**Electric double-acting cutter bar for a leaf vegetable harvester**

**Who needs it**
- A specialist maker builds self-propelled harvesters and sells them through farm dealers, who also do the repairs.
- Growers need a clean, low cut across a whole bed.

**Output**
- 100 a year.
- Cut a bed 850 mm wide with two toothed blades working against each other.
- 100 N of cutting force at each blade, and a peak blade speed of at least 0.5 m/s.
- 300 hours a season.

**Limits**
- With its own connectors, unplugged: 1,250 mm across the bed, 140 mm fore and aft, 190 mm high.
- At most 25 mm below the cutting plane.
- At most 5.5 kg.

**Loads and surroundings**
- 200 N from the soil, upward at mid-span.
- 100 N sideways on the signal connector, from a snagged lead.
- Soil, sap and a low-pressure hose. Grease must be food-grade.

**Fits the harvester**
- Two header faces 985 mm apart, including the shims at the far end.
- Near end: four M6 bolts, 42 mm apart fore and aft and 22 mm vertically.
- Far end: two M6 bolts, 22 mm apart vertically and 6 mm behind the middle of the four.
- The lower bolts at both ends lie 33 mm above the cutting plane.
- 24 V supply, 180 W rated. The harvester's controller passes twice the rated torque before it trips on a jam.
- M23 power and M12 signal connectors.
- Guards and emergency stop belong to the harvester.

**Service**
- A dealer changes blades with hand tools, without a press.
- The grease can be seen without opening the drive.

**Cost and making**
- Works cost up to €1,200.
- The maker is a small farm-machinery works with a machine shop. There is no budget for moulds or casting patterns, and one fitter assembles the bars.

The designer's answer:

## What the blades ask of the drive

I give both blades teeth at 34 mm pitch, set half a pitch apart. Each blade then strokes 17 mm, so they shift by a full pitch against each other and sweep every gap. That needs a crank throw of 8.5 mm.

- **Cutting:** two blades at 100 N need 2 × 100 N × 8.5 mm = 1.7 N m.
- **Jam:** one blade may take all the torque, at twice its rated value.
- **Soil:** 200 N lifts the middle of a bar 985 mm long.

Twenty-eight teeth a blade put the outermost tooth centres 27.5 × 34 = 935 mm apart, enough for the 850 mm bed.

## Four choices that set the layout

| Choice | Taken | Rejected | Why it loses |
|---|---|---|---|
| Motor to crank | Spur pair, 14 and 58 teeth | Direct drive | 180 W at 3,000 rpm is 0.57 N m: only 34 N a blade |
| Crank to blades | Two rods on ball bearings | Bare 25 mm lobes in slotted blades | A lobe rubs 79 mm a turn; a rod's eye rubs under 4 mm on its pin |
| Bar | Tube 20 × 10 × 1.5 mm | Solid 20 × 10 mm | 1.5 kg instead of 0.6 kg uses up the mass allowance |
| Front shaft bearing | Aluminium bridge | Seat in the cover | Opening the cover would free the shaft, and plastic would carry the rod load |

The motor stands above the cutting plane, 45 mm behind the crank shaft. Below the blades, the low cover is the deepest piece.

## Torque through the gears

The ratio is 4.14. With 97% gear efficiency, the crank shaft gets 0.57 × 4.14 × 0.97 = 2.3 N m against the 1.7 N m needed. Shared by two blades, that is about 135 N each before sliding friction. At 724 rpm the blades peak at about 0.64 m/s.

A standard 14-tooth pinion would be undercut. A profile shift of +0.2 avoids that, and −0.2 on the gear keeps the centres.

The gear sits on a 7.5 mm seat, so it passes over the 7 mm rear journal. So that the torque doesn't depend on that fit's tolerance, a 5 mm dowel through gear and rear lobe, at 13 mm radius, can carry it all: 4.6 N m / 13 mm = 354 N in a jam, or 18 MPa of shear where mild steel bears 130.

## A crank shaft between two opposed rods

In a jam at mid-stroke, one rod takes 4.6 N m / 8.5 mm = 541 N. Nearer the ends of the stroke the crank's lever shrinks and the force rises: 15° from the end, the front bearing takes about 1.7 kN, over its static rating of 1.4 kN. Bearing and shaft must grow, or the buyer allow less torque; then it needs a test. At 541 N the worst places are:

- **Front bearing:** 541 × 27.5/35 + 135 × 10.5/35 = 466 N, where 135 N is the tooth force.
- **Shaft:** the 6.4 mm grinding relief behind the rear lobe sees about 4.5 N m, or 176 MPa before its notch effect.

The shaft is one piece of case-hardened steel with two 25 mm lobes. All four inner rings turn against their load, so they are pressed on. The outer rings of the shaft bearings slide in their seats, and the bridge lifts off by hand.

Each rod is 4 mm thick with 57 mm centres. Its 12 mm pin turns in a bronze bush. Lands in case and cover, 0.5 mm from the eyes, keep them on their pins.

## Holding a metre of blade together

At 300 hours a season the sliding faces wear, so the blades run between two renewable strips, one on the tube and one on a steel angle, the keeper. Seven hardened shoulder screws guide them in 26 mm slots, with at least 1.8 mm spare at each end of the stroke. Each screw is nipped, backed off a tenth of a turn and locked, which leaves 0.07 mm of play and takes up wear.

That play grows toward the tooth tips, which stand 21 mm beyond a 17 mm wide support: 0.07 × 38/17 = 0.16 mm, and more if the keeper tips too. I accept this to keep the teeth free of the bar. A clean cut isn't shown yet: if a trial tears leaves, the support must widen.

At the guide hole nearest mid-span, with no help from the end fixings, the soil load gives 100 N × 472 mm / 168 mm³ = 281 MPa. S355 yields at 355 MPa. Under repeated lifts the hole's edge and the nut's weld govern; their fatigue has to be worked out.

## Grease in, soil out

The blades leave the case through a felt frame, squeezed from 5 to 4 mm. It wipes their edges, and tongues on the wear strips close the slit beside their faces. The case breathes through the felt, so it isn't watertight. A sponge gasket seals the cover and an O-ring seals the motor.

## Materials and processes

Moulds and castings are ruled out. The cost limit decides the long pieces: ready-made tube and angle, and strip bought hardened, with no metre-long milling or heat treatment.

| Pieces | Material | Process and what it asks |
|---|---|---|
| Gear case, bearing bridge | Aluminium 6061-T6 | Milled; inside corners with cutter radii |
| Cover | Clear copolyester | Milled from two sides, polished |
| Cover and nose sleeves | Stainless steel 303 | Turned |
| Pinion, gear | 16MnCr5 | Turned, hobbed, case-hardened, ground |
| Crank shaft, drive pins, guide screws | 16MnCr5 | Turned, case-hardened, ground; the shaft's lobes are milled, and it needs grinding reliefs |
| Rods | 42CrMo4 | Laser-cut from tempered plate; both bores in one setting |
| Eye bushes | Phosphor bronze | Turned, reamed |
| Blades | Spring steel | Laser-cut from hardened strip, bevels ground |
| Wear strips | Stainless spring steel 301 | Laser-cut |
| Beam, keeper | S355 | Sawn, drilled through a jig |
| Flange, end plate | S355 | Laser-cut; flange then milled |
| Gasket, felt seal | NBR sponge, felt | Laser-cut |

## Bought parts and leads

The motor comes complete with Hall sensors, winding thermistor and both connectors screwed to its rear. The bar has no loose lead of its own, and no cable crosses a moving joint. Bearings are sealed 627 and 6805 types. The 6805s have C4 play, because both their rings are pressed.

## Putting it together, and changing blades

1. Rivet the pins into the blades. Press the crank shaft together on the bench, with rods, blades and felt in place.
2. Lower this unit into the case. Fit the motor with its pinion.
3. Lay one wear strip on the welded holder, slide the holder along the blades onto its dowels, and screw it to the case.
4. Fit the other strip, keeper and guide screws, and set the play.
5. Fit the bridge, grease the case and close the cover.

For new blades, the dealer removes cover, bridge, keeper and flange screws. The drive draws off with the blades, and the crank shaft lifts out whole. With the felt slit and the rods swung apart, the pins slip out of their eyes. No press fit is disturbed.

## Check against the brief

| Target | Verdict |
|---|---|
| 850 mm bed | Met: 935 mm between outermost tooth centres |
| 100 N a blade | Met by torque: about 135 N; sliding friction to be tested |
| 0.5 m/s peak | Met: 0.64 m/s |
| 24 V, 180 W | Met: the motor's rating |
| Twice the rated torque in a jam | Missed near the ends of the stroke |
| 1,250 × 140 × 190 mm | Met: 1,112 × 123 × 172 mm |
| 25 mm below the cut | Met: 20.5 mm |
| 5.5 kg | Met by estimate: 4.5 kg budgeted, about 4.8 kg summed from the pieces |
| 200 N soil load | Tube met for a single lift, 281 of 355 MPa, its fatigue open; its joint to the flange to be tested |
| 100 N on signal connector | To be tested: 100 N × 14 mm = 1.4 N m at its flange, more with the lead's plug on |
| Header faces, bolts, connectors | Met: 985 mm; 42 × 22 mm near, 22 mm far and 6 mm back, 33 mm above the cut; M23, M12 |
| Soil, sap, hose | To be tested; if water passes the felt, a lip seal must be added |
| Food-grade grease | Met for the case's fill; the sealed bearings' own grease is still to be specified |
| 300 h a season | To be tested |
| Blade change by hand tools | Met if new blades come with their pins riveted in; the felt must be slit |
| Visible grease | Met by the clear cover, until soil scratches it and it must be replaced |
| €1,200 | Not costed, quotes needed; served by ready-made sections, hardened strip and standard bought parts |
| No moulds or patterns | Met |
| 100 a year, one fitter | Not shown: fitting hours to be added up |

**Weak spots**
- The felt's pocket leaves only 2 mm of flange behind part of the beam's weld. That joint has a thin fatigue margin and needs an endurance test; if it fails, the flange must be thicker.
- The bar is springy. At 200 N the tube alone bows about 4 mm with rigid ends, and more with real ones. If the blades bind, it needs a deeper tube.
- The blades and the beam's face under the wear strip are bare steel, and need oil after washing.
- The current limit doesn't soften the first blow of a stone, which comes from the rotor's inertia and is still to be calculated. Key, rivets and big ends need a look after a hard jam.

design.py (build123d, millimetres) builds the pieces and their assembly, and ends with product, the parts list, where each made piece names the folder of its shop programs. Its other words: bodies: what moves as one, the first standing still; joins: how the copies of a body hold; joints: a tree, each at 0 in the pose drawn; loops: pins that close a linkage; couples: gears, screws, belts and cables; cables: drawn only; order: each copy with the way it comes from, and how far; show: about six seconds of the product at work; stands: false if it is held, hung or bolted down; mounted: what a wall, door or bench holds; set: formed after fitting; part_of: the larger machine; yearly: how many are made in a year; spec: the ratings, loads, sizes and flows of such a product; drives: what moves each axis; tools: tool points with their payload; tolerances: datums, sizes and fits that matter, by piece. Part 1 of 2:

FILE: design.py
"""Electric double-acting cutter bar of a leaf vegetable harvester.

A brushless motor turns a spur pair and a double eccentric; two rods drive two blades against each other.
Pieces are drawn on the gear case's rim: x along the bar, y away from the teeth, z along the cam shaft toward the cover.
"""
from math import acos, atan2, cos, degrees, pi, radians, sin, sqrt, tan

from build123d import *


# ---- Motion
THROW = 8.5  # eccentricity of each lobe: 17 mm of stroke
ROD_CENTRES = 57
PIN_LINE = 4  # the drive pins run this far beside the cam shaft's axis
CRANK = 84  # degrees from +x to the front lobe: both blades at mid-stroke
CUT_Z = 1  # the plane in which the blades meet

# ---- Fits
SEAT_PRESS = 0.004  # k5 in the bores of all four bearings, whose inner rings turn against the load
LOBE_LIMITS = [-0.002, 0.007]  # k5, from the lobes' size
RING_PRESS, RING_SLIP = 0.02, 0.01  # round a bearing: N6 in the rods, H7 in the case, H6 in the bridge
BRIDGE_LIMITS = [-0.01, 0.003]  # H6, from the size of the bridge's seat
END_FLOAT = 0.2  # of the cam shaft, between the front bearing's outer ring and the bridge's lip
PRESS = 0.01  # a dowel's hole is this much under size; the m6 dowel adds 0.008
HUB_PRESS = 0.02
SLEEVE_PRESS = 0.05  # in plastic
SLIP = 0.02
RUN = 0.04
LEAD_IN = 0.5
EDGE = 0.3
PITCH = {3: 0.5, 4: 0.7, 5: 0.8, 6: 1}  # ISO coarse threads
CLEAR = {3: 3.4, 4: 4.5, 5: 5.5, 6: 6.6}

# ---- Standard parts
SHAFT_BEARING = (7, 22, 7)  # 627-2RS: bore, outside, width
ROD_BEARING = (25, 37, 7)  # 6805-2RS
RACE_STEP = 0.32  # share of a bearing's section that its inner ring takes
SEAL_T = 0.3
WASHER_D, WASHER_T = 13, 0.5  # DIN 988 thrust washer
DOWEL_D, DOWEL_L = 5, 12  # ISO 2338
KEY_W, KEY_L, KEY_SEAT, KEYWAY_TO = 2, 12, 1.2, 5  # DIN 6885 A key in an 8 mm shaft
OILER_D, OILER_L = 5, 4  # DIN 3410 F ball oilers fill the holes in the keeper's back
COVER_SCREW = (6, 25)  # thread and length
BRIDGE_SCREW, FLANGE_SCREW, COVER_END_SCREW, MOTOR_SCREW, SET_SCREW = (5, 25), (5, 16), (4, 12), (5, 16), (3, 4)
WELD_NUT_W, WELD_NUT_T = 7, 3.5  # DIN 928 M4
INSERT_D, INSERT_L, INSERT_ROOM = 5, 8, 1.5  # brass heat-set inserts in the cover's end
NIPPLE_THREAD, NIPPLE_L = 6, 5.5  # DIN 71412 A, taper thread
O_RING_D, O_RING_CORD, O_GROOVE_W, O_GROOVE_DEPTH = 28, 1.5, 2, 1.15  # under the motor, squeezed by 23%

# ---- Gears
MODULE, PRESSURE_ANGLE, BACKLASH = 1.25, 20, 0.06
PINION_TEETH, GEAR_TEETH = 14, 58
SHIFT = 0.2  # plus on the pinion, minus on the gear
CENTRES = MODULE * (PINION_TEETH + GEAR_TEETH) / 2
RATIO = GEAR_TEETH / PINION_TEETH
MOTOR_SHAFT_D = 8
PINION_W, GEAR_W = 7, 6
PINION_HUB_D, PINION_HUB_L, PINION_FILLET = 13.8, 7, 0.5  # under the teeth's roots, for the set screw
FLAT_DEPTH, FLAT_L = 0.5, 3.5  # the set screw stands between the shoulders of a flat on the motor shaft
GEAR_BORE, HUB_D, HUB_L, HUB_FILLET = 7.5, 18, 3.5, 1  # the bore passes freely over the rear journal
DRIVE_DOWEL_R = 13  # the dowel through gear and rear lobe

# ---- Cam shaft
JOURNAL_D = SHAFT_BEARING[0] + SEAT_PRESS
LOBE_D, LOBE_W = ROD_BEARING[0] + SEAT_PRESS, ROD_BEARING[2]
GEAR_SEAT_D, GEAR_LEAD_L = GEAR_BORE + HUB_PRESS, 1  # a cone leads the gear onto its seat
COLLAR_D, COLLAR_T = 28, 1.5  # shoulders for the big-end bearings
GEAR_GAP = 0.5  # between the rear big-end bearing and the gear
CENTRE_HOLE_D, CENTRE_ANGLE = 3.2, 60
UNDERCUT_D, UNDERCUT_L, UNDERCUT_R, UNDERCUT_SLOPE = 6.4, 0.75, 0.4, 0.4  # grinding relief at the roots of the front journal and the gear's seat
FRONT_LOBE_Z = CUT_Z + COLLAR_T  # each lobe's shoulder
REAR_LOBE_Z = CUT_Z - COLLAR_T
FRONT_FACE_Z = FRONT_LOBE_Z + LOBE_W
GEAR_FACE_Z = REAR_LOBE_Z - LOBE_W - GEAR_GAP
OUTER_BEARING_Z = FRONT_FACE_Z + WASHER_T
HUB_END_Z = GEAR_FACE_Z - GEAR_W - HUB_L
FLOOR_Z = HUB_END_Z - WASHER_T
SHAFT_TOP_Z, SHAFT_END_Z = OUTER_BEARING_Z + SHAFT_BEARING[2], FLOOR_Z - SHAFT_BEARING[2]
PINION_Z = GEAR_FACE_Z - (GEAR_W + PINION_W) / 2
SET_SCREW_AT = Location((0, MOTOR_SHAFT_D / 2 - FLAT_DEPTH + SET_SCREW[1], -PINION_HUB_L / 2), (-90, 0, 0))  # a quarter turn from the key

# ---- Rods and drive pins
ROD_T, BIG_END_D, EYE_D, WAIST_W = 4, 47, 20, 12
BIG_BLEND_R, EYE_BLEND_R = 25, 5
ROD_OFFSET = COLLAR_T + (LOBE_W - ROD_T) / 2  # from the cutting plane to each rod
EYE_GUIDE = ROD_OFFSET + ROD_T + 0.5  # from the cutting plane to the lands in case and cover that keep the eyes on their pins
PIN_D = 12
RIVET_D, RIVET_HEAD_D, RIVET_SUNK, RIVET_ROOT_R = 8, 9, 0.1, 0.3  # the pin's riveted end
EYE_BORE, EYE_PRESS = 14, 0.03  # a bronze bush lines each eye

# ---- Blades
BLADE_L, BLADE_T, BACK_W, TAIL_L, TAIL_R = 1000, 2.5, 18, 10, 8
BLADE_GAP, FACE_PLAY = 0.05, 0.01  # between the blades, and under each wear strip: in all a tenth of a turn of the guide screws
TOOTH_ROOT, TOOTH_TIP, TOOTH_H, TOOTH_PITCH, TOOTH_COUNT = 14, 7, 20, 34, 28
ROOT_R, BEVEL = 5, 35
REAR_TOOTH_X = -35  # first tooth, from the drive pin
FRONT_TOOTH_X = REAR_TOOTH_X - TOOTH_PITCH / 2
RUN_OUT = 24  # span of the short gullet beside the first tooth
HEEL_R = 1.5  # root of the rear blade's first tooth, which comes up to the felt
SLOT_W, SLOT_L = 5.2, 26  # guide slots

# ---- Guides: each screw is nipped, backed off to the blades' play and locked by its nut; so is wear taken up
GUIDE_X, GUIDE_PITCH, GUIDE_COUNT, OILER_SHIFT = -141, 150, 7, 5
LAST_GUIDE_PITCH = 125
GUIDES = [GUIDE_X - min(k * GUIDE_PITCH, (GUIDE_COUNT - 2) * GUIDE_PITCH + LAST_GUIDE_PITCH) for k in range(GUIDE_COUNT)]
GUIDE_SCREW, GUIDE_D, GUIDE_SHOULDER_L, GUIDE_HOLE_D = (4, 29), 5, 13, 5.2  # the hardened shoulder runs in the slots and stands in the beam
GUIDE_HEAD_D, GUIDE_RIM, GUIDE_KEY, GUIDE_SOCKET = 7, 0.2, 2.5, 2  # flush in the keeper's cross holes
GUIDE_NECK_D, GUIDE_NECK_L = 3, 2  # thread relief

# ---- Gear case
CHAMBER_R, POCKET_R, WALL, CASE_DEPTH = 40, 13, 3, 22
NECK_R, BLEND_R, BACK_R = 20, 6, 3
ROUND_PILOT_R, ROUND_STOP_X, ROUND_STOP_ANGLE = 0.5, -39, 35  # the back edge's rounding runs out beside the pad
NOSE_L, NOSE_W, CHANNEL_W, CHANNEL_DEPTH, GUTTER_W = 72, 60, 30, 10, 11
MOUTH_W, DAM_T = 22, 3  # the gutter ends short of the flange, so that the nose backs the felt all round
EAR_R, EAR_AT, EAR_ANGLE = 7.5, 46.5, 45
NOSE_HOLE_Y, NOSE_SCREW_X, NOSE_DOWEL_X = 23, -51, -39
PAD_W, PAD_T, PAD_R = 70, 7, 5
PAD_Z = -CASE_DEPTH - PAD_T
BOSS_R = 15  # bearing boss on the back
RELIEF_D, RELIEF_DEPTH = 16, 1  # clears the rear bearing's inner ring
NIPPLE_AT, NIPPLE_LUG_R = (-23, -15), 6
CASE_DOWEL_DEPTH, DOWEL_ROOM = 7, 1
COVER_TAP, FLANGE_TAP, MOTOR_TAP, NIPPLE_TAP = 14, 13, 7.2, 7.5  # thread depths
TAP_ROOM = 2  # pitches of core hole under a thread
EARS = [(EAR_AT * cos(radians(EAR_ANGLE)), side * EAR_AT * sin(radians(EAR_ANGLE))) for side in (1, -1)]
BRIDGE_SCREWS, BRIDGE_DOWELS = ([(x, side * NOSE_HOLE_Y) for side in (1, -1)] for x in (NOSE_SCREW_X, NOSE_DOWEL_X))

# ---- Bearing bridge: dowelled and screwed to the nose, it carries the front bearing in metal
BRIDGE_HUB_D, BRIDGE_LIP_D, BRIDGE_LIP_T, ARM_W, ARM_BLEND_R = 29, 19.5, 1, 8, 8
KNEE, SHIN_X = (-36, 22), -33  # where each arm turns down to its foot, and the face that the front rod passes
FOOT_W, FOOT_T = 10, 8
BRIDGE_SEAT_D, BRIDGE_UNDER_Z = SHAFT_BEARING[1] + RING_SLIP, OUTER_BEARING_Z + END_FLOAT
BRIDGE_TOP_Z = BRIDGE_UNDER_Z + SHAFT_BEARING[2] + BRIDGE_LIP_T

# ---- Cover: a plastic lid that keeps the grease in and carries no bearing
COVER_Z, DOME_Z, DOME_R, DOME_CHAMFER = 13, 21.5, 39, 2
DOME_X, STEP_X, COVER_WALL, ROOM_CORNER_R = -45, -60, 2.5, 5.5  # it steps up over the bridge's knees, and over its feet
ROOF_Z = BRIDGE_TOP_Z + 0.5
GASKET_T, JOINT_Z = 1.5, 1  # the sponge gasket free, and squeezed by a third under the cover's face
EAR_SLEEVE, NOSE_SLEEVE = (9, 6.4, 12), (8, 5.4, 10)  # outside, bore, rim: steel sleeves set that squeeze and take the screws' load off the plastic
SLEEVE_RIM_T = 1

# ---- Holder
FLANGE_L, FLANGE_R = 78, 5
FLANGE_T = 6
FLANGE_HOLE_Y, CASE_SCREW_Z, COVER_SCREW_Z, FLANGE_DOWEL_Z = 24, -16, 8, -7
MOUNT_Y, MOUNT_Z = 21, (-32, -54)  # M6 bolts to the harvester's header
SLIT_W, SLIT_Y, POCKET_CORNER_R = 6.3, (-27, 16.5), 3  # the toothed blades go through the flange, and the wear strips fill the slit beside them
FELT_L, FELT_W, FELT_T, FELT_POCKET_DEPTH = 30, 21, 5, 4  # a frame round blades and eyes, squeezed by a fifth
FELT_RUB, FELT_CORNER_R = 0.5, 1  # how far each edge of the blades pushes it back
BEAM_L, BEAM_H, BEAM_T, BEAM_WALL, BEAM_R = 985, 20, 10, 1.5, 2  # precision tube behind the blades
WELD_BEVEL = 1  # at 45 degrees, for the flush seam between the beam's blade face and the flange
KEEPER_H, KEEPER_W, KEEPER_T, KEEPER_Y, KEEPER_GAP = 22, 10, 2.5, -4, 0.5  # sharp-edged angle over the blades' front and back edge
STRIP_W, STRIP_T, STRIP_TAB, STRIP_ROOM = 17.5, 0.5, 2.5, 3  # a renewable wear strip on each side of the blades
STRIP_Z = BLADE_GAP / 2 + BLADE_T + FACE_PLAY  # from the cutting plane to each strip
BEAM_X, BEAM_Z = -NOSE_L - FLANGE_T, CUT_Z - STRIP_Z - STRIP_T
KEEPER_L, KEEPER_Z = BEAM_L - 2 * KEEPER_GAP, CUT_Z + STRIP_Z + STRIP_T + KEEPER_T
TONGUE_L = FLANGE_T - FELT_POCKET_DEPTH
END_W, END_Y = 32, 6  # far-end plate
CASE_SCREWS, COVER_END_SCREWS, FLANGE_DOWELS = ([(side * FLANGE_HOLE_Y, z) for side in (1, -1)] for z in (CASE_SCREW_Z, COVER_SCREW_Z, FLANGE_DOWEL_Z))

# ---- Motor: 70 mm flange, four M5 screws on an 82 mm circle
MOTOR_L, MOTOR_FLANGE_T, MOTOR_HOLE_PITCH = 95, 10, 58
CORNER_W, CORNER_R = 12, 6
FIN_COUNT, FIN_PITCH, FIN_GAP, FIN_DEPTH, FIN_END = 10, 4.2, 2.8, 5, 2
PILOT_D, PILOT_L = 24, 2
MOTOR_SHAFT_L, MOTOR_NECK_D = 23, 10
KEY_Z = PINION_Z - PAD_Z + PINION_W - KEY_L / 2
MOTOR_BEARING, MOTOR_BEARING_Z = (MOTOR_NECK_D, 22, 6), (-MOTOR_FLANGE_T, -91)
STATOR_D, ROTOR_D, AIR_GAP, STACK_L, STACK_Z, WINDING_L, STATOR_SLOTS = 56, 30, 0.5, 46, -67, 7, 12
HALL_Z, HALL_T, SHIELD_T = -78, 1.6, 10
MOTOR_SCREWS = [(i * MOTOR_HOLE_PITCH / 2, CENTRES + j * MOTOR_HOLE_PITCH / 2) for i in (1, -1) for j in (1, -1)]
BLIND_MOTOR_SCREWS, OPEN_MOTOR_SCREWS = MOTOR_SCREWS[1::2], MOTOR_SCREWS[::2]  # the blind pair lies under the gear chamber
MOTOR_TORQUE, MOTOR_RPM, OVERLOAD, GEAR_EFFICIENCY = 0.57, 3000, 2, 0.97

# ---- The motor's own plugs, sealed into its rear shield with their terminals inside
PLUG_X, PLUG_SPIGOT_D, PLUG_SPIGOT_L, PLUG_FLANGE_T = 19.5, 12, 8, 2.5
POWER_PLUG, HALL_PLUG = (23, 26, 26), (12, 14, 20)  # M23 and IEC 61076-2-101 M12: barrel, its length, square flange
POWER_LEAD_D, HALL_LEAD_D = 7, 4

UP = (Align.CENTER, Align.CENTER, Align.MIN)
DOWN = (Align.CENTER, Align.CENTER, Align.MAX)
FROM_BELOW = (180, 0, 0)


# ---- Shared sketches and features
def corners(sketch):
    """The vertices at which the outline being drawn turns sharply."""
    def ways(vertex):
        return [edge.tangent_at(end) for edge in sketch.edges() for end in (0, 1) if (edge @ end - Vector(vertex)).length < 1e-4]
    return [v for v in sketch.vertices() if len(w := ways(v)) == 2 and w[0].cross(w[1]).length > 0.01]


def on_nose_end(places):
    """Locations on the nose's end face, from (y, z) pairs."""
    return Locations(*[Location((-NOSE_L, y, z), (0, -90, 0)) for y, z in places])


def from_below(z, places=((0, 0),)):
    return Locations(*[Location((x, y, z), FROM_BELOW) for x, y in places])


def tapped_hole(d, depth):
    """A blind thread over its core hole."""
    Hole(d / 2, depth)
    Hole((d - PITCH[d]) / 2, depth + TAP_ROOM * PITCH[d])


def seat(d, depth, lead_in=LEAD_IN):
    """A fitted bore with its lead-in."""
    Hole(d / 2, depth)
    Cone(d / 2, d / 2 + lead_in, lead_in, align=DOWN, mode=Mode.SUBTRACT)


def half_section(*points):
    """A sketch of (radius, z) points, to revolve about z."""
    with BuildSketch(Plane.XZ) as section:
        with BuildLine():
            Polyline(*points, close=True)
        make_face()
    return section.sketch


def case_outline():
    with BuildSketch() as outline:
        Circle(CHAMBER_R + WALL)
        with Locations((0, CENTRES)):
            Circle(POCKET_R + WALL)
        fillet(corners(outline), NECK_R)
        with Locations(*EARS):
            Circle(EAR_R)
        Rectangle(NOSE_L, NOSE_W, align=(Align.MAX, Align.CENTER))
        offset(amount=BLEND_R, kind=Kind.INTERSECTION)
        offset(amount=-BLEND_R)
    return outline.sketch


def chamber_outline():
    with BuildSketch() as outline:
        Circle(CHAMBER_R)
        with Locations((0, CENTRES)):
            Circle(POCKET_R)
        fillet(corners(outline), NECK_R + WALL)
    return outline.sketch


def channel_outline(past=0):
    """The way of the blades' tails and the rods' eyes."""
    with BuildSketch() as outline:
        with Locations((0, PIN_LINE)):
            Rectangle(NOSE_L + past, MOUTH_W, align=(Align.MAX, Align.CENTER))
    return outline.sketch


def gutter_outline():
    with BuildSketch() as outline:
        with Locations((0, -CHANNEL_W / 2)):
            SlotOverall(NOSE_L - DAM_T, GUTTER_W, align=(Align.MAX, Align.MIN))
    return outline.sketch


def pad_outline():
    """Motor pad, bearing boss and the grease nipple's lug."""
    ear_blend = case_outline().edges().filter_by(GeomType.CIRCLE).sort_by_distance((PAD_W / 2, NOSE_HOLE_Y, 0))[0]
    with BuildSketch() as outline:
        with Locations((0, CENTRES)):
            RectangleRounded(PAD_W, PAD_W, PAD_R)
        Circle(BOSS_R)
        SlotCenterPoint(Vector(NIPPLE_AT) / 2, NIPPLE_AT, 2 * NIPPLE_LUG_R)
        fillet(corners(outline), BLEND_R)
        with Locations(ear_blend.arc_center):  # relief for the rounding cutter
            Circle(BLEND_R + BACK_R + ROUND_PILOT_R, mode=Mode.SUBTRACT)
    return outline.sketch


def rounding_stops():
    """Where the rounding cutter's axis stops on each side of the pad."""
    reach = EAR_R + ROUND_PILOT_R
    return [(ROUND_STOP_X, NOSE_W / 2 + ROUND_PILOT_R),
            (EARS[0][0] + reach * cos(radians(ROUND_STOP_ANGLE)), EARS[0][1] + reach * sin(radians(ROUND_STOP_ANGLE)))]


def dome_outline(inset=0, start_x=DOME_X):
    """Round over the rods, square over the bridge; inset gives its inside."""
    with BuildSketch() as outline:
        Rectangle(-start_x - inset, NOSE_W - 2 * inset, align=(Align.MAX, Align.CENTER))
        fillet(outline.vertices().group_by(Axis.X)[0], ROOM_CORNER_R + COVER_WALL - inset)
        Circle(DOME_R - inset)
        fillet(corners(outline), BLEND_R + inset)
    return outline.sketch


def room_outline(past=0):
    """The cover's hollow over the rods and the bridge's feet."""
    with BuildSketch() as outline:
        add([dome_outline(COVER_WALL, STEP_X), channel_outline(past)])
    return outline.sketch


def bridge_outline(feet=True):
    knees = [(KNEE[0], side * KNEE[1]) for side in (1, -1)]
    with BuildSketch() as outline:
        for knee in knees:
            SlotCenterPoint(Vector(knee) / 2, knee, ARM_W)
        fillet([v for v in corners(outline) if v.X < -ARM_W / 2], ARM_BLEND_R)
        Circle(BRIDGE_HUB_D / 2)
        with Locations(*knees):
            Circle(FOOT_W / 2)
        fillet(corners(outline), ARM_BLEND_R)
        for x, y in knees * feet:
            SlotCenterPoint(((x + NOSE_SCREW_X) / 2, y), (x, y), FOOT_W)
    return outline.sketch


def gear_outline(teeth, shift):
    """Involute teeth, the first on +x."""
    pitch_r, angle = MODULE * teeth / 2, radians(PRESSURE_ANGLE)
    base_r, tip_r, root_r = pitch_r * cos(angle), pitch_r + MODULE * (1 + shift), pitch_r - MODULE * (1.25 - shift)
    half = (MODULE * (pi / 2 + 2 * shift * tan(angle)) - BACKLASH) / (2 * pitch_r) + tan(angle) - angle
    start_r = max(base_r, root_r)

    def flank(r, side, tooth=0):
        roll = acos(min(base_r / r, 1))
        turn = side * (half - tan(roll) + roll) + tooth * 2 * pi / teeth
        return r * cos(turn), r * sin(turn)

    radii = [start_r + (tip_r - start_r) * (k / 4) ** 1.5 for k in range(5)]
    with BuildLine() as tooth:
        for side in (-1, 1):
            Spline([flank(r, side) for r in radii])
            if root_r < base_r:
                Line(flank(root_r, side), flank(base_r, side))
        RadiusArc(flank(tip_r, -1), flank(tip_r, 1), -tip_r)
        RadiusArc(flank(root_r, 1), flank(root_r, -1, 1), -root_r)
    return Face(Wire([edge.rotate(Axis.Z, k * 360 / teeth) for k in range(teeth) for edge in tooth.edges()]))


# ---- Gear case and cover
def make_gear_case():
    nose_stop, ear_stop = rounding_stops()
    with BuildPart() as run_out:
        with BuildSketch(Plane.XZ):
            Rectangle(BACK_R + ROUND_PILOT_R, BACK_R, align=Align.MIN)
            with Locations((BACK_R + ROUND_PILOT_R, BACK_R)):
                Circle(BACK_R, mode=Mode.SUBTRACT)
        revolve()
    with BuildPart() as case:
        extrude(case_outline(), CASE_DEPTH, dir=(0, 0, -1))
        fillet([e for e in case.edges().group_by(Axis.Z)[0] if e.center().X > 1 - NOSE_L], BACK_R)
        with BuildSketch() as under_pad:
            top = CENTRES + PAD_W / 2
            Polygon((nose_stop[0], NOSE_HOLE_Y), EARS[0], ear_stop, (ear_stop[0], top), (nose_stop[0], top), align=None)
            add(case_outline(), mode=Mode.INTERSECT)
        extrude(amount=CASE_DEPTH, dir=(0, 0, -1))
        with Locations((*nose_stop, -CASE_DEPTH), (*ear_stop, -CASE_DEPTH)):
            add(run_out.part, mode=Mode.SUBTRACT)
        with BuildSketch(Plane.XY.offset(PAD_Z)):
            add(pad_outline())
        extrude(amount=PAD_T)
        extrude(chamber_outline(), -FLOOR_Z, dir=(0, 0, -1), mode=Mode.SUBTRACT)
        extrude(channel_outline(), EYE_GUIDE - CUT_Z, dir=(0, 0, -1), mode=Mode.SUBTRACT)
        extrude(gutter_outline(), CHANNEL_DEPTH, dir=(0, 0, -1), mode=Mode.SUBTRACT)
        with Locations((0, 0, FLOOR_Z)):
            seat(SHAFT_BEARING[1] + RING_SLIP, SHAFT_BEARING[2])
            Hole(RELIEF_D / 2, SHAFT_BEARING[2] + RELIEF_DEPTH)
        with Locations(*EARS):
            tapped_hole(COVER_SCREW[0], COVER_TAP)
        with Locations(*BRIDGE_SCREWS):
            tapped_hole(BRIDGE_SCREW[0], COVER_TAP)
        with Locations(*BRIDGE_DOWELS):
            seat(DOWEL_D - PRESS, CASE_DOWEL_DEPTH + DOWEL_ROOM, EDGE)
        with on_nose_end(CASE_SCREWS):
            tapped_hole(FLANGE_SCREW[0], FLANGE_TAP)
        with on_nose_end(FLANGE_DOWELS):
            seat(DOWEL_D - PRESS, CASE_DOWEL_DEPTH + DOWEL_ROOM, EDGE)
        with from_below(PAD_Z, [(0, CENTRES)]):
            seat(PILOT_D + SLIP, FLOOR_Z - PAD_Z)
        with BuildSketch(Plane.XY.offset(PAD_Z)), Locations((0, CENTRES)):
            Circle(O_RING_D / 2 + O_GROOVE_W)
            Circle(O_RING_D / 2, mode=Mode.SUBTRACT)
        extrude(amount=O_GROOVE_DEPTH, mode=Mode.SUBTRACT)
        with from_below(PAD_Z, OPEN_MOTOR_SCREWS):
            Hole(MOTOR_SCREW[0] / 2, PAD_T)
        with from_below(PAD_Z, BLIND_MOTOR_SCREWS):
            tapped_hole(MOTOR_SCREW[0], MOTOR_TAP)
        with from_below(PAD_Z, [NIPPLE_AT]):
            Hole(NIPPLE_THREAD / 2, NIPPLE_TAP)
            Hole((NIPPLE_THREAD - PITCH[NIPPLE_THREAD]) / 2, FLOOR_Z - PAD_Z)
    return case.part


def make_bearing_bridge():
    """With the cover off, it lifts away by its arms, and leaves the front bearing on the cam shaft."""
    with BuildPart() as bridge:
        extrude(bridge_outline(), FOOT_T, dir=(0, 0, 1))
        extrude(bridge_outline(feet=False), BRIDGE_TOP_Z, dir=(0, 0, 1))
        with Locations((SHIN_X, 0)):
            Box(NOSE_L, NOSE_W, BRIDGE_UNDER_Z, align=(Align.MIN, Align.CENTER, Align.MIN), mode=Mode.SUBTRACT)
        with from_below(BRIDGE_UNDER_Z):
            seat(BRIDGE_SEAT_D, SHAFT_BEARING[2])
        Hole(BRIDGE_LIP_D / 2)
        with from_below(0, BRIDGE_DOWELS):
            seat(DOWEL_D + SLIP, DOWEL_L - CASE_DOWEL_DEPTH + DOWEL_ROOM, EDGE)
        with Locations(*BRIDGE_SCREWS):
            Hole(CLEAR[BRIDGE_SCREW[0]] / 2)
    return bridge.part


def make_cover():
    with BuildPart() as cover:
        with BuildSketch(Plane.XY.offset(JOINT_Z)):
            add(case_outline())
        extrude(amount=COVER_Z - JOINT_Z)
        with BuildSketch(Plane.XY.offset(COVER_Z)):
            add(dome_outline())
        extrude(amount=DOME_Z - COVER_Z)
        chamfer(cover.edges().group_by(Axis.Z)[-1], DOME_CHAMFER)
        extrude(room_outline(past=1), CUT_Z + EYE_GUIDE, dir=(0, 0, 1), mode=Mode.SUBTRACT)
        extrude(dome_outline(COVER_WALL), ROOF_Z, dir=(0, 0, 1), mode=Mode.SUBTRACT)
        for places, size in ((EARS, EAR_SLEEVE), (BRIDGE_SCREWS, NOSE_SLEEVE)):
            with Locations(Pos(Z=COVER_Z)), Locations(*places):
                Hole(size[0] / 2)
        with on_nose_end(COVER_END_SCREWS):
            Hole(INSERT_D / 2, INSERT_L + INSERT_ROOM)
    return cover.part


def sleeve(size, length):
    outside, bore, rim_d = size
    with BuildPart() as part:
        Cylinder((outside + SLEEVE_PRESS) / 2, length, align=UP)
        chamfer(part.edges().group_by(Axis.Z)[0], EDGE)
        with Locations((0, 0, length)):
            Cylinder(rim_d / 2, SLEEVE_RIM_T, align=UP)
        Hole(bore / 2)
    return part.part


def make_cover_sleeve():
    """It stands on an ear of the case."""
    return sleeve(EAR_SLEEVE, COVER_Z)


def make_nose_sleeve():
    """It stands on a foot of the bridge, and clamps it."""
    return sleeve(NOSE_SLEEVE, COVER_Z - FOOT_T)


def make_gasket():
    """At its free thickness; it runs outside the bridge's feet."""
    with BuildPart() as gasket:
        with BuildSketch():
            add(case_outline())
            add([chamber_outline(), room_outline()], mode=Mode.SUBTRACT)
            with Locations(*EARS):
                Circle(EAR_SLEEVE[0] / 2 + EDGE, mode=Mode.SUBTRACT)
        extrude(amount=GASKET_T)
    return gasket.part


# ---- Drive
def make_pinion():
    with BuildPart() as pinion:
        extrude(gear_outline(PINION_TEETH, SHIFT), PINION_W, dir=(0, 0, 1))
        with BuildSketch(Plane.XZ):
            Rectangle(PINION_HUB_D / 2 + PINION_FILLET, PINION_HUB_L, align=(Align.MIN, Align.MAX))
            with Locations((PINION_HUB_D / 2, 0)):
                RectangleRounded(PINION_HUB_D, 2 * PINION_HUB_L, PINION_FILLET, align=(Align.MIN, Align.MAX), mode=Mode.SUBTRACT)
        revolve()
        with Locations(Pos(Z=PINION_W), Location((0, 0, -PINION_HUB_L), FROM_BELOW)):
            seat(MOTOR_SHAFT_D + SLIP, PINION_W + PINION_HUB_L)
        with Locations((0, 0, PINION_W)):
            Box(KEYWAY_TO, KEY_W, PINION_W + PINION_HUB_L, align=(Align.MIN, Align.CENTER, Align.MAX), mode=Mode.SUBTRACT)
        with Locations(SET_SCREW_AT):
            Hole(SET_SCREW[0] / 2, MOTOR_SHAFT_D / 2 + SET_SCREW[1])
    return pinion.part


def make_gear():
    """Its face, z = 0, lies on the rear lobe."""
    with BuildPart() as gear:
        extrude(gear_outline(GEAR_TEETH, -SHIFT), GEAR_W, dir=(0, 0, -1))
        Cylinder(HUB_D / 2, GEAR_W + HUB_L, align=DOWN)
        fillet(gear.edges(Select.LAST).filter_by(GeomType.CIRCLE).filter_by(lambda e: e.radius == HUB_D / 2).sort_by(Axis.Z)[-1], HUB_FILLET)
        seat(GEAR_BORE, GEAR_W + HUB_L)
        with Locations((-DRIVE_DOWEL_R, 0)):
            seat(DOWEL_D + SLIP, GEAR_W, EDGE)
    return gear.part


def undercut_end(d):
    """How far from the lobe's face a seat of that diameter starts."""
    return UNDERCUT_L + (d - UNDERCUT_D) / 2 / UNDERCUT_SLOPE


def make_cam_shaft():
    """The front lobe stands toward +x."""
    centre_depth = CENTRE_HOLE_D / 2 / tan(radians(CENTRE_ANGLE / 2))
    journal_r, seat_r, neck_r = JOURNAL_D / 2, GEAR_SEAT_D / 2, UNDERCUT_D / 2
    with BuildPart() as shaft:
        for side, face_z in ((1, FRONT_FACE_Z), (-1, GEAR_FACE_Z)):
            with Locations(Location((side * THROW, 0, CUT_Z), (90 - 90 * side, 0, 0))):
                Cylinder(COLLAR_D / 2, COLLAR_T, align=UP)
                Cylinder(LOBE_D / 2, abs(face_z - CUT_Z), align=UP)
            chamfer(shaft.edges().filter_by_position(Axis.Z, face_z - EDGE, face_z + EDGE), EDGE)
        revolve(half_section((0, SHAFT_TOP_Z), (journal_r - LEAD_IN, SHAFT_TOP_Z), (journal_r, SHAFT_TOP_Z - LEAD_IN), (journal_r, FRONT_FACE_Z + undercut_end(JOURNAL_D)),
                             (neck_r, FRONT_FACE_Z + UNDERCUT_L), (neck_r, GEAR_FACE_Z - UNDERCUT_L), (seat_r, GEAR_FACE_Z - undercut_end(GEAR_SEAT_D)),
                             (seat_r, HUB_END_Z + GEAR_LEAD_L), (journal_r, HUB_END_Z), (journal_r, SHAFT_END_Z + LEAD_IN), (journal_r - LEAD_IN, SHAFT_END_Z), (0, SHAFT_END_Z)))
        fillet(shaft.edges().filter_by(GeomType.CIRCLE).filter_by(lambda e: abs(e.radius - neck_r) < 1e-6).sort_by(Axis.Z)[1:-1], UNDERCUT_R)
        with from_below(GEAR_FACE_Z, [(-DRIVE_DOWEL_R, 0)]):
            seat(DOWEL_D - PRESS, CUT_Z - GEAR_FACE_Z, EDGE)
        with Locations(Pos(Z=SHAFT_TOP_Z), Location((0, 0, SHAFT_END_Z), FROM_BELOW)):
            Cone(0, CENTRE_HOLE_D / 2, centre_depth, align=DOWN, mode=Mode.SUBTRACT)
    return shaft.part


def rod_outline():
    with BuildSketch() as outline:
        Circle(BIG_END_D / 2)
        Rectangle(ROD_CENTRES, WAIST_W, align=(Align.MAX, Align.CENTER))
        with Locations((-ROD_CENTRES, 0)):
            Circle(EYE_D / 2)
        fillet([v for v in corners(outline) if v.X < -ROD_CENTRES / 2], EYE_BLEND_R)
        fillet(corners(outline), BIG_BLEND_R)
    return outline.sketch


def make_rod():
    with BuildPart() as rod:
        extrude(rod_outline(), ROD_T, dir=(0, 0, 1))
        chamfer(rod.edges().group_by(Axis.Z)[-1], EDGE)
        with Locations((0, 0, ROD_T)):
            seat(ROD_BEARING[1] - RING_PRESS, ROD_T, EDGE)
        with Locations((-ROD_CENTRES, 0, ROD_T)):
            seat(EYE_BORE, ROD_T, EDGE)
    return rod.part


def make_eye_bush():
    with BuildPart() as bush:
        Cylinder((EYE_BORE + EYE_PRESS) / 2, ROD_T, align=UP)
        chamfer(bush.edges().group_by(Axis.Z)[0], EDGE)
        with Locations(Pos(Z=ROD_T), Rot(*FROM_BELOW)):
            seat(PIN_D + SLIP, ROD_T, EDGE)
    return bush.part


PIN_L = ROD_OFFSET + ROD_T - BLADE_GAP / 2 - BLADE_T
RIVET_CONE = (RIVET_HEAD_D - RIVET_D) / 2


def make_drive_pin(riveted=True):
    """Its shoulder is z = 0. Before riveting, the tail holds the head's metal."""
    r, tail_r, head = (PIN_D - RUN) / 2, RIVET_D / 2, RIVET_CONE - RIVET_SUNK
    end = RIVET_SUNK - BLADE_T
    spare = head ** 2 * (3 * tail_r + head) / (3 * tail_r ** 2)
    tail = [(tail_r, end + head), (tail_r + head, end), (0, end)] if riveted else [(tail_r, end - spare), (0, end - spare)]
    with BuildPart() as pin:
        revolve(half_section((0, PIN_L), (r - EDGE, PIN_L), (r, PIN_L - EDGE), (r, 0), (tail_r, 0), *tail))
        fillet(pin.edges().filter_by_position(Axis.Z, 0, 0).sort_by(SortBy.LENGTH)[0], RIVET_ROOT_R)
    return pin.part


# ---- Blades
FLANK = atan2((TOOTH_ROOT - TOOTH_TIP) / 2, TOOTH_H)
BEVEL_W = BLADE_T / tan(radians(BEVEL))


def gullets(first_tooth_x):
    """For each gullet, the middles of the teeth on its left and right."""
    teeth = [first_tooth_x - k * TOOTH_PITCH for k in range(TOOTH_COUNT)]
    return [(first_tooth_x, first_tooth_x + RUN_OUT)] + [(x - TOOTH_PITCH, x) for x in teeth]


def gullet_outline(left, right, wider=0, root_r=ROOT_R):
    """The gap between two teeth, drawn on past their tips; wider gives it at the top of the bevel."""
    depth, side = TOOTH_H + BEVEL_W, TOOTH_ROOT / 2 - wider / cos(FLANK) + wider * tan(FLANK)
    top, mouth = wider - BACK_W / 2, side - (depth + wider) * tan(FLANK)
    with BuildSketch() as outline:
        Polygon((left + mouth, top - wider - depth), (right - mouth, top - wider - depth), (right - side, top), (left + side, top), align=None)
        fillet(outline.vertices().group_by(Axis.Y)[-1], root_r + wider)
    return outline.sketch


def blade(first_tooth_x, side, round_tail, first_bevel, first_root_r):
    """The drive pin is the origin and the cutting face z = 0; the bevels lie toward side."""
    spans = gullets(first_tooth_x)
    outer = Plane.XY.offset(side * BLADE_T)
    with BuildPart() as part:
        with BuildSketch() as flat:
            with Locations((TAIL_L, 0)):
                Rectangle(BLADE_L, BACK_W, align=(Align.MAX, Align.CENTER))
            if round_tail:
                fillet(flat.vertices().group_by(Axis.X)[-1], TAIL_R)
            with Locations((first_tooth_x + RUN_OUT / 2, -BACK_W / 2)):
                Rectangle((TOOTH_COUNT - 0.5) * TOOTH_PITCH + RUN_OUT / 2, TOOTH_H, align=Align.MAX)
            with Locations(*[(x + ROD_CENTRES, 0) for x in GUIDES]):
                SlotOverall(SLOT_L, SLOT_W, mode=Mode.SUBTRACT)
        extrude(amount=BLADE_T, dir=(0, 0, side))
        first, other = (loft([gullet_outline(0, right - left, 0, r), outer * gullet_outline(0, right - left, bevel, r)], ruled=True, mode=Mode.PRIVATE)
                        for (left, right), bevel, r in zip(spans, (first_bevel, BEVEL_W), (first_root_r, ROOT_R)))
        add(Pos(spans[0][0]) * first, mode=Mode.SUBTRACT)
        for alternate in (spans[1::2], spans[2::2]):
            with Locations(*[(left, 0) for left, _ in alternate]):
                add(other, mode=Mode.SUBTRACT)
        with Locations(Rot(90 + 90 * side, 0, 0)):
            seat(RIVET_D + SLIP, BLADE_T, RIVET_CONE - SLIP / 2)
        with Locations(Location((0, 0, side * BLADE_T), (90 - 90 * side, 0, 0))):
            seat(RIVET_D + SLIP, BLADE_T, RIVET_ROOT_R)
    return part.part


def make_front_blade():
    return blade(FRONT_TOOTH_X, 1, round_tail=True, first_bevel=BEVEL_W, first_root_r=ROOT_R)


def make_rear_blade():
    """The gullet beside its first tooth runs on the felt and cuts nothing, so it stays blunt."""
    return blade(REAR_TOOTH_X, -1, round_tail=False, first_bevel=0, first_root_r=HEEL_R)


# ---- Holder
def make_beam():
    """It starts at x = 0 and runs toward -x; z = 0 is the face that carries the blades."""
    with BuildPart() as beam:
        with BuildSketch(Plane.YZ), Locations((0, -BEAM_T / 2)):
            RectangleRounded(BEAM_H, BEAM_T, BEAM_R)
            RectangleRounded(BEAM_H - 2 * BEAM_WALL, BEAM_T - 2 * BEAM_WALL, BEAM_R - BEAM_WALL, mode=Mode.SUBTRACT)
        extrude(amount=-BEAM_L)
        with BuildSketch(Plane.XZ):
            Polygon((0, 0), (-WELD_BEVEL, 0), (0, -WELD_BEVEL), align=None)
        extrude(amount=BEAM_H / 2, both=True, mode=Mode.SUBTRACT)
        with Locations(*[(x - BEAM_X, 0) for x in GUIDES]):
            seat(GUIDE_D, BEAM_T, EDGE)
    return beam.part


KEEPER_HOLES = [(x - BEAM_X + KEEPER_GAP, KEEPER_Y + KEEPER_H - PIN_LINE, 0) for x in GUIDES]
OILER_HOLES = [(x + OILER_SHIFT, 0, KEEPER_Z - CUT_Z) for x, _, _ in KEEPER_HOLES]


def make_keeper():
    """Its outer corner runs from the origin toward -x; the wide leg, along +y, holds the blades down."""
    with BuildPart() as keeper:
        with BuildSketch(Plane.YZ):
            Rectangle(KEEPER_H, KEEPER_T, align=Align.MIN)
            Rectangle(KEEPER_T, KEEPER_W, align=Align.MIN)
        extrude(amount=-KEEPER_L)
        with Locations(*[Location(place, FROM_BELOW) for place in KEEPER_HOLES]):
            CounterSinkHole(GUIDE_HOLE_D / 2, GUIDE_HEAD_D / 2 + GUIDE_RIM, KEEPER_T, 90)
        with Locations(*[Location(place, (90, 0, 0)) for place in OILER_HOLES]):
            seat(OILER_D - HUB_PRESS, KEEPER_T, EDGE)
    return keeper.part


def make_wear_strip():
    """Its tongue, from x = 0 on, runs through the flange's slit up to the felt and scrapes the blade's face."""
    with BuildPart() as strip:
        with BuildSketch():
            with Locations((TONGUE_L, KEEPER_Y + STRIP_W)):
                Rectangle(BEAM_L + TONGUE_L - STRIP_ROOM, STRIP_W, align=Align.MAX)
                Rectangle(TONGUE_L, STRIP_W + STRIP_TAB, align=Align.MAX)
            with Locations(*[(x - BEAM_X, PIN_LINE) for x in GUIDES]):
                Circle(GUIDE_HOLE_D / 2, mode=Mode.SUBTRACT)
        extrude(amount=STRIP_T)
    return strip.part


def guide_screw_section():
    """From the head's rim to the tip."""
    (d, length), head_r, r, neck_r = GUIDE_SCREW, GUIDE_HEAD_D / 2, (GUIDE_D - RUN) / 2, GUIDE_NECK_D / 2
    neck_z, thread_z = -GUIDE_SHOULDER_L, -GUIDE_SHOULDER_L - GUIDE_NECK_L
    return [(head_r, 0), (head_r, -GUIDE_RIM), (r, r - head_r - GUIDE_RIM), (r, neck_z + LEAD_IN), (r - LEAD_IN, neck_z), (neck_r, neck_z),
            (neck_r, neck_z - GUIDE_NECK_L / 2), (d / 2, thread_z), (d / 2, LEAD_IN - length), (d / 2 - LEAD_IN, -length)]


def make_guide_screw():
    with BuildPart() as part:
        revolve(half_section((0, 0), *guide_screw_section(), (0, -GUIDE_SCREW[1])))
        Hole(GUIDE_KEY / 2, GUIDE_SOCKET + LEAD_IN)
        with BuildSketch():
            RegularPolygon((GUIDE_KEY + RUN) / 2, 6, major_radius=False)
        extrude(amount=-GUIDE_SOCKET, mode=Mode.SUBTRACT)
    return part.part


def flange_outline():
    """The flange's x and y are the drive's y and z."""
    with BuildSketch() as outline:
        with Locations((0, COVER_Z - FLANGE_L / 2)):
            RectangleRounded(NOSE_W, FLANGE_L, FLANGE_R)
        with Locations(*[(side * MOUNT_Y, z) for side in (1, -1) for z in MOUNT_Z]):
            Circle(CLEAR[6] / 2, mode=Mode.SUBTRACT)
    return outline.sketch


def slit_outline():
    with BuildSketch() as outline:
        with Locations((sum(SLIT_Y) / 2, CUT_Z)):
            RectangleRounded(SLIT_Y[1] - SLIT_Y[0], SLIT_W, POCKET_CORNER_R)
    return outline.sketch


def felt_outline():
    with BuildSketch() as outline:
        with Locations((PIN_LINE, CUT_Z)):
            RectangleRounded(FELT_L, FELT_W, POCKET_CORNER_R)
    return outline.sketch


def make_flange():
    with BuildPart() as flange:
        extrude(flange_outline(), FLANGE_T, dir=(0, 0, 1))
        extrude(slit_outline(), FLANGE_T, dir=(0, 0, 1), mode=Mode.SUBTRACT)
        with BuildSketch(Plane.XY.offset(FLANGE_T)):
            add(felt_outline())
        extrude(amount=-FELT_POCKET_DEPTH, mode=Mode.SUBTRACT)
        with Locations(*CASE_SCREWS):
            Hole(CLEAR[FLANGE_SCREW[0]] / 2)
        with Locations(*COVER_END_SCREWS):
            Hole(CLEAR[COVER_END_SCREW[0]] / 2)
        with Locations(Pos(Z=FLANGE_T)), Locations(*FLANGE_DOWELS):
            seat(DOWEL_D + SLIP, FLANGE_T)
    return flange.part


def make_end_plate():
    with BuildPart() as plate:
        with BuildSketch():
            with Locations((END_Y, COVER_Z - FLANGE_L / 2)):
                RectangleRounded(END_W, FLANGE_L, FLANGE_R)
            with Locations(*[(END_Y, z) for z in MOUNT_Z]):
                Circle(CLEAR[6] / 2, mode=Mode.SUBTRACT)
        extrude(amount=FLANGE_T)
    return plate.part


def make_felt_seal():
    """Pinched all round between the flange and the ends of case and cover. It wipes both edges of the blades, butts on the strips' tongues, and lets the case breathe."""
    with BuildPart() as felt:
        with BuildSketch():
            add(felt_outline())
            with Locations((PIN_LINE, CUT_Z)):
                RectangleRounded(BACK_W - 2 * FELT_RUB, 2 * EYE_GUIDE, FELT_CORNER_R, mode=Mode.SUBTRACT)
        extrude(amount=FELT_T)
    return felt.part


# ---- The bought motor; its mounting face is z = 0
def make_motor_frame():
    with BuildPart() as frame:
        with BuildSketch():
            RectangleRounded(PAD_W, PAD_W, PAD_R)
        extrude(amount=-MOTOR_L)
        with BuildSketch(Plane.XY.offset(-MOTOR_FLANGE_T)):
            with GridLocations(PAD_W, PAD_W, 2, 2):
                RectangleRounded(2 * CORNER_W, 2 * CORNER_W, CORNER_R)
            Circle(STATOR_D / 2)
        extrude(amount=MOTOR_FLANGE_T - MOTOR_L, mode=Mode.SUBTRACT)
        with BuildSketch(Plane.XY.offset(-MOTOR_FLANGE_T)):
            with PolarLocations(PAD_W / 2, 4), GridLocations(0, FIN_PITCH, 1, FIN_COUNT):
                Rectangle(2 * FIN_DEPTH, FIN_GAP)
        extrude(amount=MOTOR_FLANGE_T + FIN_END - MOTOR_L, mode=Mode.SUBTRACT)
        Cylinder(PILOT_D / 2, PILOT_L, align=UP)
        chamfer(frame.edges().group_by(Axis.Z)[-1], LEAD_IN)
        with from_below(-MOTOR_FLANGE_T):
            CounterBoreHole(MOTOR_NECK_D / 2 + LEAD_IN, MOTOR_BEARING[1] / 2, MOTOR_BEARING[2])
        with GridLocations(MOTOR_HOLE_PITCH, MOTOR_HOLE_PITCH, 2, 2):
            Hole(CLEAR[MOTOR_SCREW[0]] / 2)
    return frame.part


def make_motor_shield():
    with BuildPart() as shield:
        with Locations((0, 0, -MOTOR_L)):
            Cylinder(STATOR_D / 2, SHIELD_T, align=UP)
        with Locations((0, 0, SHIELD_T - MOTOR_L)):
            CounterBoreHole(RELIEF_D / 2, MOTOR_BEARING[1] / 2, MOTOR_BEARING[2], MOTOR_BEARING[2] + RELIEF_DEPTH)
        with Locations(*[(side * PLUG_X, 0, -MOTOR_L) for side in (1, -1)]):
            Hole(PLUG_SPIGOT_D / 2)
    return shield.part


def make_motor_stator():
    bore_r, yoke, slot_w = ROTOR_D / 2 + AIR_GAP, 4, 4.5
    with BuildPart() as stator:
        with BuildSketch(Plane.XY.offset(STACK_Z)):
            Circle(STATOR_D / 2)
            Circle(bore_r, mode=Mode.SUBTRACT)
            with PolarLocations(bore_r, STATOR_SLOTS):
                Rectangle(slot_w, slot_w / 3, mode=Mode.SUBTRACT)
        extrude(amount=STACK_L)
        with BuildSketch(Plane.YZ.offset(bore_r + 1)) as coil:
            with Locations((0, STACK_Z + STACK_L / 2)):
                SlotOverall(STACK_L + 2 * WINDING_L, 7, rotation=90)
        winding = extrude(amount=STATOR_D / 2 - yoke - bore_r - 1, mode=Mode.PRIVATE)
        with PolarLocations(0, STATOR_SLOTS, 180 / STATOR_SLOTS):
            add(winding)
    return stator.part


def make_hall_board():
    with BuildPart() as board:
        with BuildSketch(Plane.XY.offset(HALL_Z)):
            Circle(STATOR_D / 2)
            Circle(RELIEF_D / 2, mode=Mode.SUBTRACT)
            with Locations((-PLUG_X, 0)):  # the phase wires pass here
                Circle(PLUG_SPIGOT_D / 2, mode=Mode.SUBTRACT)
        extrude(amount=HALL_T)
        with Locations((0, 0, HALL_Z + HALL_T)), PolarLocations(ROTOR_D / 2 - 2, 3, 30):
            Box(1.5, 4, 8, align=UP)  # Hall sensors
        with Locations((0, PLUG_X, HALL_Z + HALL_T)):
            Cylinder(1.2, 8, align=UP)  # thermistor, between two coils
    return board.part

def make_motor_rotor():
    shoulder = PINION_Z - PINION_HUB_L - PAD_Z
    with BuildPart() as rotor:
        with Locations((0, 0, MOTOR_BEARING_Z[1])):
            Cylinder(MOTOR_NECK_D / 2, shoulder - MOTOR_BEARING_Z[1], align=UP)
        with Locations((0, 0, MOTOR_BEARING_Z[1] + MOTOR_BEARING[2])):
            Cylinder(MOTOR_NECK_D / 2 + 1, MOTOR_BEARING_Z[0] - MOTOR_BEARING_Z[1] - MOTOR_BEARING[2], align=UP)
        with Locations((0, 0, STACK_Z)):
            Cylinder(ROTOR_D / 2, STACK_L, align=UP)
        Cylinder(MOTOR_SHAFT_D / 2, MOTOR_SHAFT_L, align=UP)
        chamfer(rotor.edges().group_by(Axis.Z)[-1], LEAD_IN)
        with Locations((MOTOR_SHAFT_D / 2 - KEY_SEAT, 0, KEY_Z)):
            add(make_key(), mode=Mode.SUBTRACT)
        with Locations((0, MOTOR_SHAFT_D / 2, shoulder + PINION_HUB_L / 2)):
            Box(MOTOR_SHAFT_D, 2 * FLAT_DEPTH, FLAT_L, mode=Mode.SUBTRACT)
    return rotor.part


def make_motor_bearing():
    with BuildPart() as bearing:
        Cylinder(MOTOR_BEARING[1] / 2, MOTOR_BEARING[2], align=UP)
        Hole((MOTOR_NECK_D + RUN) / 2)
    return bearing.part


def plug(size, pins, pin_d):
    """A keyed plug whose square flange is screwed to the motor's back, z = 0."""
    barrel_d, length, flange_w = size
    with BuildPart() as part:
        Cylinder(PLUG_SPIGOT_D / 2, PLUG_SPIGOT_L, align=DOWN)
        with BuildSketch():
            RectangleRounded(flange_w, flange_w, PLUG_FLANGE_T)
        extrude(amount=PLUG_FLANGE_T)
        with Locations(Pos(Z=PLUG_FLANGE_T)), GridLocations(flange_w - 6, flange_w - 6, 2, 2):
            Cylinder(2.2, 1.6, align=UP)  # screw heads
        Cylinder(barrel_d / 2, length, align=UP)
        with BuildSketch(Plane.XY.offset(length)):
            Circle(0.38 * barrel_d)
            with PolarLocations(0.23 * barrel_d, pins, 180 / pins):
                Circle(pin_d / 2, mode=Mode.SUBTRACT)
            with Locations((0.38 * barrel_d, 0)):
                Rectangle(2, 1.5, mode=Mode.SUBTRACT)
        extrude(amount=-0.6 * length, mode=Mode.SUBTRACT)
    return part.part


def make_power_plug():
    return plug(POWER_PLUG, 4, 2)


def make_hall_plug():
    return plug(HALL_PLUG, 8, 0.8)


# ---- Other bought parts
def race_r(size):
    return (size[0] + RACE_STEP * (size[1] - size[0])) / 2


def seal_r(size):
    return (size[1] - RACE_STEP / 2 * (size[1] - size[0])) / 2


def make_inner_ring(size):
    with BuildPart() as ring:
        Cylinder(race_r(size), size[2], align=UP)
        Hole(size[0] / 2)
        chamfer(ring.edges().filter_by(GeomType.CIRCLE).group_by(SortBy.RADIUS)[0], EDGE)
    return ring.part


def make_outer_ring(size):
    """With the room of its balls and cage."""
    with BuildPart() as ring:
        Cylinder(size[1] / 2, size[2], align=UP)
        chamfer(ring.edges().filter_by(GeomType.CIRCLE), EDGE)
        with Locations(Pos(Z=size[2]), Rot(*FROM_BELOW)):
            CounterBoreHole(race_r(size) + RUN / 2, seal_r(size), 2 * SEAL_T)
    return ring.part


def make_seal(size):
    with BuildPart() as seal:
        Cylinder(seal_r(size), SEAL_T, align=UP)
        Hole(race_r(size) + SEAL_T / 2)
    return seal.part


def make_thrust_washer():
    with BuildPart() as washer:
        Cylinder(WASHER_D / 2, WASHER_T, align=UP)
        Hole(SHAFT_BEARING[0] / 2 + RUN)
    return washer.part


def make_dowel():
    with BuildPart() as dowel:
        Cylinder(DOWEL_D / 2, DOWEL_L, align=UP)
        chamfer(dowel.edges().filter_by(GeomType.CIRCLE), LEAD_IN)
    return dowel.part


def make_key():
    with BuildPart() as key:
        with BuildSketch(Plane.YZ):
            SlotOverall(KEY_L, KEY_W, rotation=90)
        extrude(amount=KEY_W)
    return key.part


def screw(size, head_d, rim_h, head_h, crown_d, key=None):
    """A domed head over a plain shank, with a hexagon socket or, without a key size, a cross recess."""
    d, length = size
    with BuildPart() as part:
        with BuildSketch(Plane.XZ):
            with BuildLine():
                Polyline((crown_d / 2, head_h), (0, head_h), (0, -length), (d / 2 - 0.6, -length), (d / 2, 0.6 - length), (d / 2, 0), (head_d / 2, 0), (head_d / 2, rim_h))
                SagittaArc((head_d / 2, rim_h), (crown_d / 2, head_h), -(head_d - crown_d) / 16)
            make_face()
        revolve()
        if key:
            with BuildSketch(Plane.XY.offset(head_h)):
                RegularPolygon(key / 2, 6, major_radius=False)
            extrude(amount=-0.6 * head_h, mode=Mode.SUBTRACT)
        else:
            for plane in (Plane.XZ, Plane.YZ):
                with BuildSketch(plane):
                    Polygon((-0.55 * d, head_h), (-d / 6, head_h / 3), (d / 6, head_h / 3), (0.55 * d, head_h), align=None)
                extrude(amount=d / 10, both=True, mode=Mode.SUBTRACT)
    return part.part


def make_cover_screw():
    return screw(COVER_SCREW, 12, 2.1, 4.6, 5)


def make_bridge_screw():
    return screw(BRIDGE_SCREW, 9.5, 1.7, 3.7, 4.5)


def make_flange_screw():
    return screw(FLANGE_SCREW, 9.5, 0.4, 2.75, 3.8, key=3)


def make_cover_end_screw():
    return screw(COVER_END_SCREW, 7.6, 0.3, 2.2, 3.1, key=2.5)


def make_weld_nut():
    with BuildPart() as nut:
        Box(WELD_NUT_W, WELD_NUT_W, WELD_NUT_T, align=UP)
        Hole(GUIDE_SCREW[0] / 2)
    return nut.part


def make_guide_nut():
    with BuildPart() as nut:
        with BuildSketch():
            RegularPolygon(3.5, 6, major_radius=False)
        extrude(amount=3.2)
        Cylinder(3.3, 5, align=UP)
        fillet(nut.edges().group_by(Axis.Z)[-1], 0.5)
        Hole(GUIDE_SCREW[0] / 2)
    return nut.part


def make_set_screw():
    with BuildPart() as part:
        Cylinder(SET_SCREW[0] / 2, SET_SCREW[1], align=DOWN)
        chamfer(part.edges().group_by(Axis.Z)[0], EDGE)
        with BuildSketch():
            RegularPolygon(0.75, 6, major_radius=False)
        extrude(amount=-1.2, mode=Mode.SUBTRACT)
    return part.part


def make_insert():
    with BuildPart() as insert:
        Cylinder(INSERT_D / 2, INSERT_L, align=DOWN)
        Hole(COVER_END_SCREW[0] / 2)
    return insert.part


def make_o_ring():
    with BuildPart() as ring:
        Torus((O_RING_D + O_RING_CORD) / 2, O_RING_CORD / 2)
    return ring.part


def make_motor_screw():
    return screw(MOTOR_SCREW, 8.5, 4.5, 5, 7.7, key=4)


def make_oiler():
    ball_r = 0.3 * OILER_D
    with BuildPart() as oiler:
        Cylinder(OILER_D / 2, OILER_L, align=DOWN)
        Hole(ball_r + 0.2, ball_r / 2)
        with Locations((0, 0, -ball_r)):
            Sphere(ball_r)
        with from_below(-OILER_L):
            Hole(ball_r / 2, ball_r / 2)
    return oiler.part


def make_grease_nipple():
    with BuildPart() as nipple:
        revolve(half_section((0.9, -NIPPLE_L), (NIPPLE_THREAD / 2, -NIPPLE_L), (NIPPLE_THREAD / 2, 3), (2.2, 5), (2.2, 6), (3.25, 7.5), (3.25, 8.5), (2, 10), (0.9, 10)))
        with BuildSketch():
            RegularPolygon(3.5, 6, major_radius=False)
            Circle(0.9, mode=Mode.SUBTRACT)
        extrude(amount=3)
    return nipple.part


# ---- Places
AXIS_HEIGHT = CHAMBER_R + WALL
DRIVE = Location((0, 0, AXIS_HEIGHT), (90, 0, 0))  # stands the rim upright, open toward -y
SHAFT_AXIS, BAR_AXIS = [0, -1, 0], [1, 0, 0]


def at(x, y, z):
    """A point of the drive in the product's frame."""
    return [x, -z, y + AXIS_HEIGHT]


def way(x, y, z):
    return [x, -z, y]


def radial(angle):
    return way(cos(radians(angle)), sin(radians(angle)), 0)


def crank_pose(angle):
    """The lobe's centre, the pin's x and the rod's slope."""
    x, y = THROW * cos(radians(angle)), THROW * sin(radians(angle))
    reach = sqrt(ROD_CENTRES ** 2 - (y - PIN_LINE) ** 2)
    return (x, y), x - reach, degrees(atan2(y - PIN_LINE, reach))


FRONT_LOBE, FRONT_PIN_X, FRONT_SLOPE = crank_pose(CRANK)
REAR_LOBE, REAR_PIN_X, REAR_SLOPE = crank_pose(CRANK + 180)
PIN_FAR_X, PIN_NEAR_X = (-sqrt((ROD_CENTRES + side * THROW) ** 2 - PIN_LINE ** 2) for side in (1, -1))
PINION_ANGLE = (90 - CRANK) * RATIO - 360 / PINION_TEETH

if __name__ == "__main__":
    cam = DRIVE * Rot(Z=CRANK)
    motor = DRIVE * Pos(0, CENTRES, PAD_Z)
    rotor = motor * Rot(Z=PINION_ANGLE)
    front_blade = DRIVE * Pos(FRONT_PIN_X, PIN_LINE, CUT_Z + BLADE_GAP / 2)
    rear_blade = DRIVE * Pos(REAR_PIN_X, PIN_LINE, CUT_Z - BLADE_GAP / 2)
    nose = DRIVE * Plane((-NOSE_L, 0, 0), x_dir=(0, 1, 0), z_dir=(1, 0, 0)).location
    keeper = DRIVE * Location((BEAM_X - KEEPER_GAP, KEEPER_Y + KEEPER_H, KEEPER_Z), FROM_BELOW)
    shaft_bearings = [DRIVE * Pos(Z=z) for z in (SHAFT_END_Z, OUTER_BEARING_Z)]
    rod_bearings = [DRIVE * Pos(*FRONT_LOBE, FRONT_LOBE_Z), DRIVE * Pos(*REAR_LOBE, REAR_LOBE_Z - LOBE_W)]
    rods = [DRIVE * Pos(*FRONT_LOBE, CUT_Z + ROD_OFFSET) * Rot(Z=FRONT_SLOPE), DRIVE * Pos(*REAR_LOBE, CUT_Z - ROD_OFFSET - ROD_T) * Rot(Z=REAR_SLOPE)]
    flip = Rot(*FROM_BELOW)

    rod, pin, strip, dowel, washer, oiler = make_rod(), make_drive_pin(), make_wear_strip(), make_dowel(), make_thrust_washer(), make_oiler()
    shaft_inner, shaft_outer, shaft_seal = make_inner_ring(SHAFT_BEARING), make_outer_ring(SHAFT_BEARING), make_seal(SHAFT_BEARING)
    rod_inner, rod_outer, rod_seal = make_inner_ring(ROD_BEARING), make_outer_ring(ROD_BEARING), make_seal(ROD_BEARING)
    cover_screw, flange_screw, guide_screw = make_cover_screw(), make_flange_screw(), make_guide_screw()
    motor_screw, bridge_screw, weld_nut = make_motor_screw(), make_bridge_screw(), make_weld_nut()
    motor_bearing, cover_sleeve, nose_sleeve, eye_bush = make_motor_bearing(), make_cover_sleeve(), make_nose_sleeve(), make_eye_bush()
    cover_end_screw, insert, guide_nut = make_cover_end_screw(), make_insert(), make_guide_nut()

    assembly = Compound(children=[
        DRIVE * make_gear_case(),  # Gear case-1
        DRIVE * Pos(Z=(JOINT_Z - GASKET_T) / 2) * make_gasket(),  # Gasket-1
        DRIVE * make_bearing_bridge(),  # Bearing bridge-1
        DRIVE * make_cover(),  # Cover-1
        *[DRIVE * Pos(x, y) * cover_sleeve for x, y in EARS],  # Cover sleeve
        *[DRIVE * Pos(x, y, FOOT_T) * nose_sleeve for x, y in BRIDGE_SCREWS],  # Nose sleeve
        *[nose * Pos(y, z) * flip * insert for y, z in COVER_END_SCREWS],  # Insert
        *[DRIVE * Pos(x, y, COVER_Z + SLEEVE_RIM_T) * cover_screw for x, y in EARS],  # Cover screw
        *[DRIVE * Pos(x, y, COVER_Z + SLEEVE_RIM_T) * bridge_screw for x, y in BRIDGE_SCREWS],  # Bridge screw
        *[DRIVE * Pos(x, y, -CASE_DOWEL_DEPTH) * dowel for x, y in BRIDGE_DOWELS],  # Dowel
        *[nose * Pos(y, z, CASE_DOWEL_DEPTH - DOWEL_L) * dowel for y, z in FLANGE_DOWELS],  # Dowel
        cam * Pos(-DRIVE_DOWEL_R, 0, GEAR_FACE_Z - GEAR_W) * dowel,  # Dowel-5
        DRIVE * Pos(*NIPPLE_AT, PAD_Z) * flip * make_grease_nipple(),  # Grease nipple-1
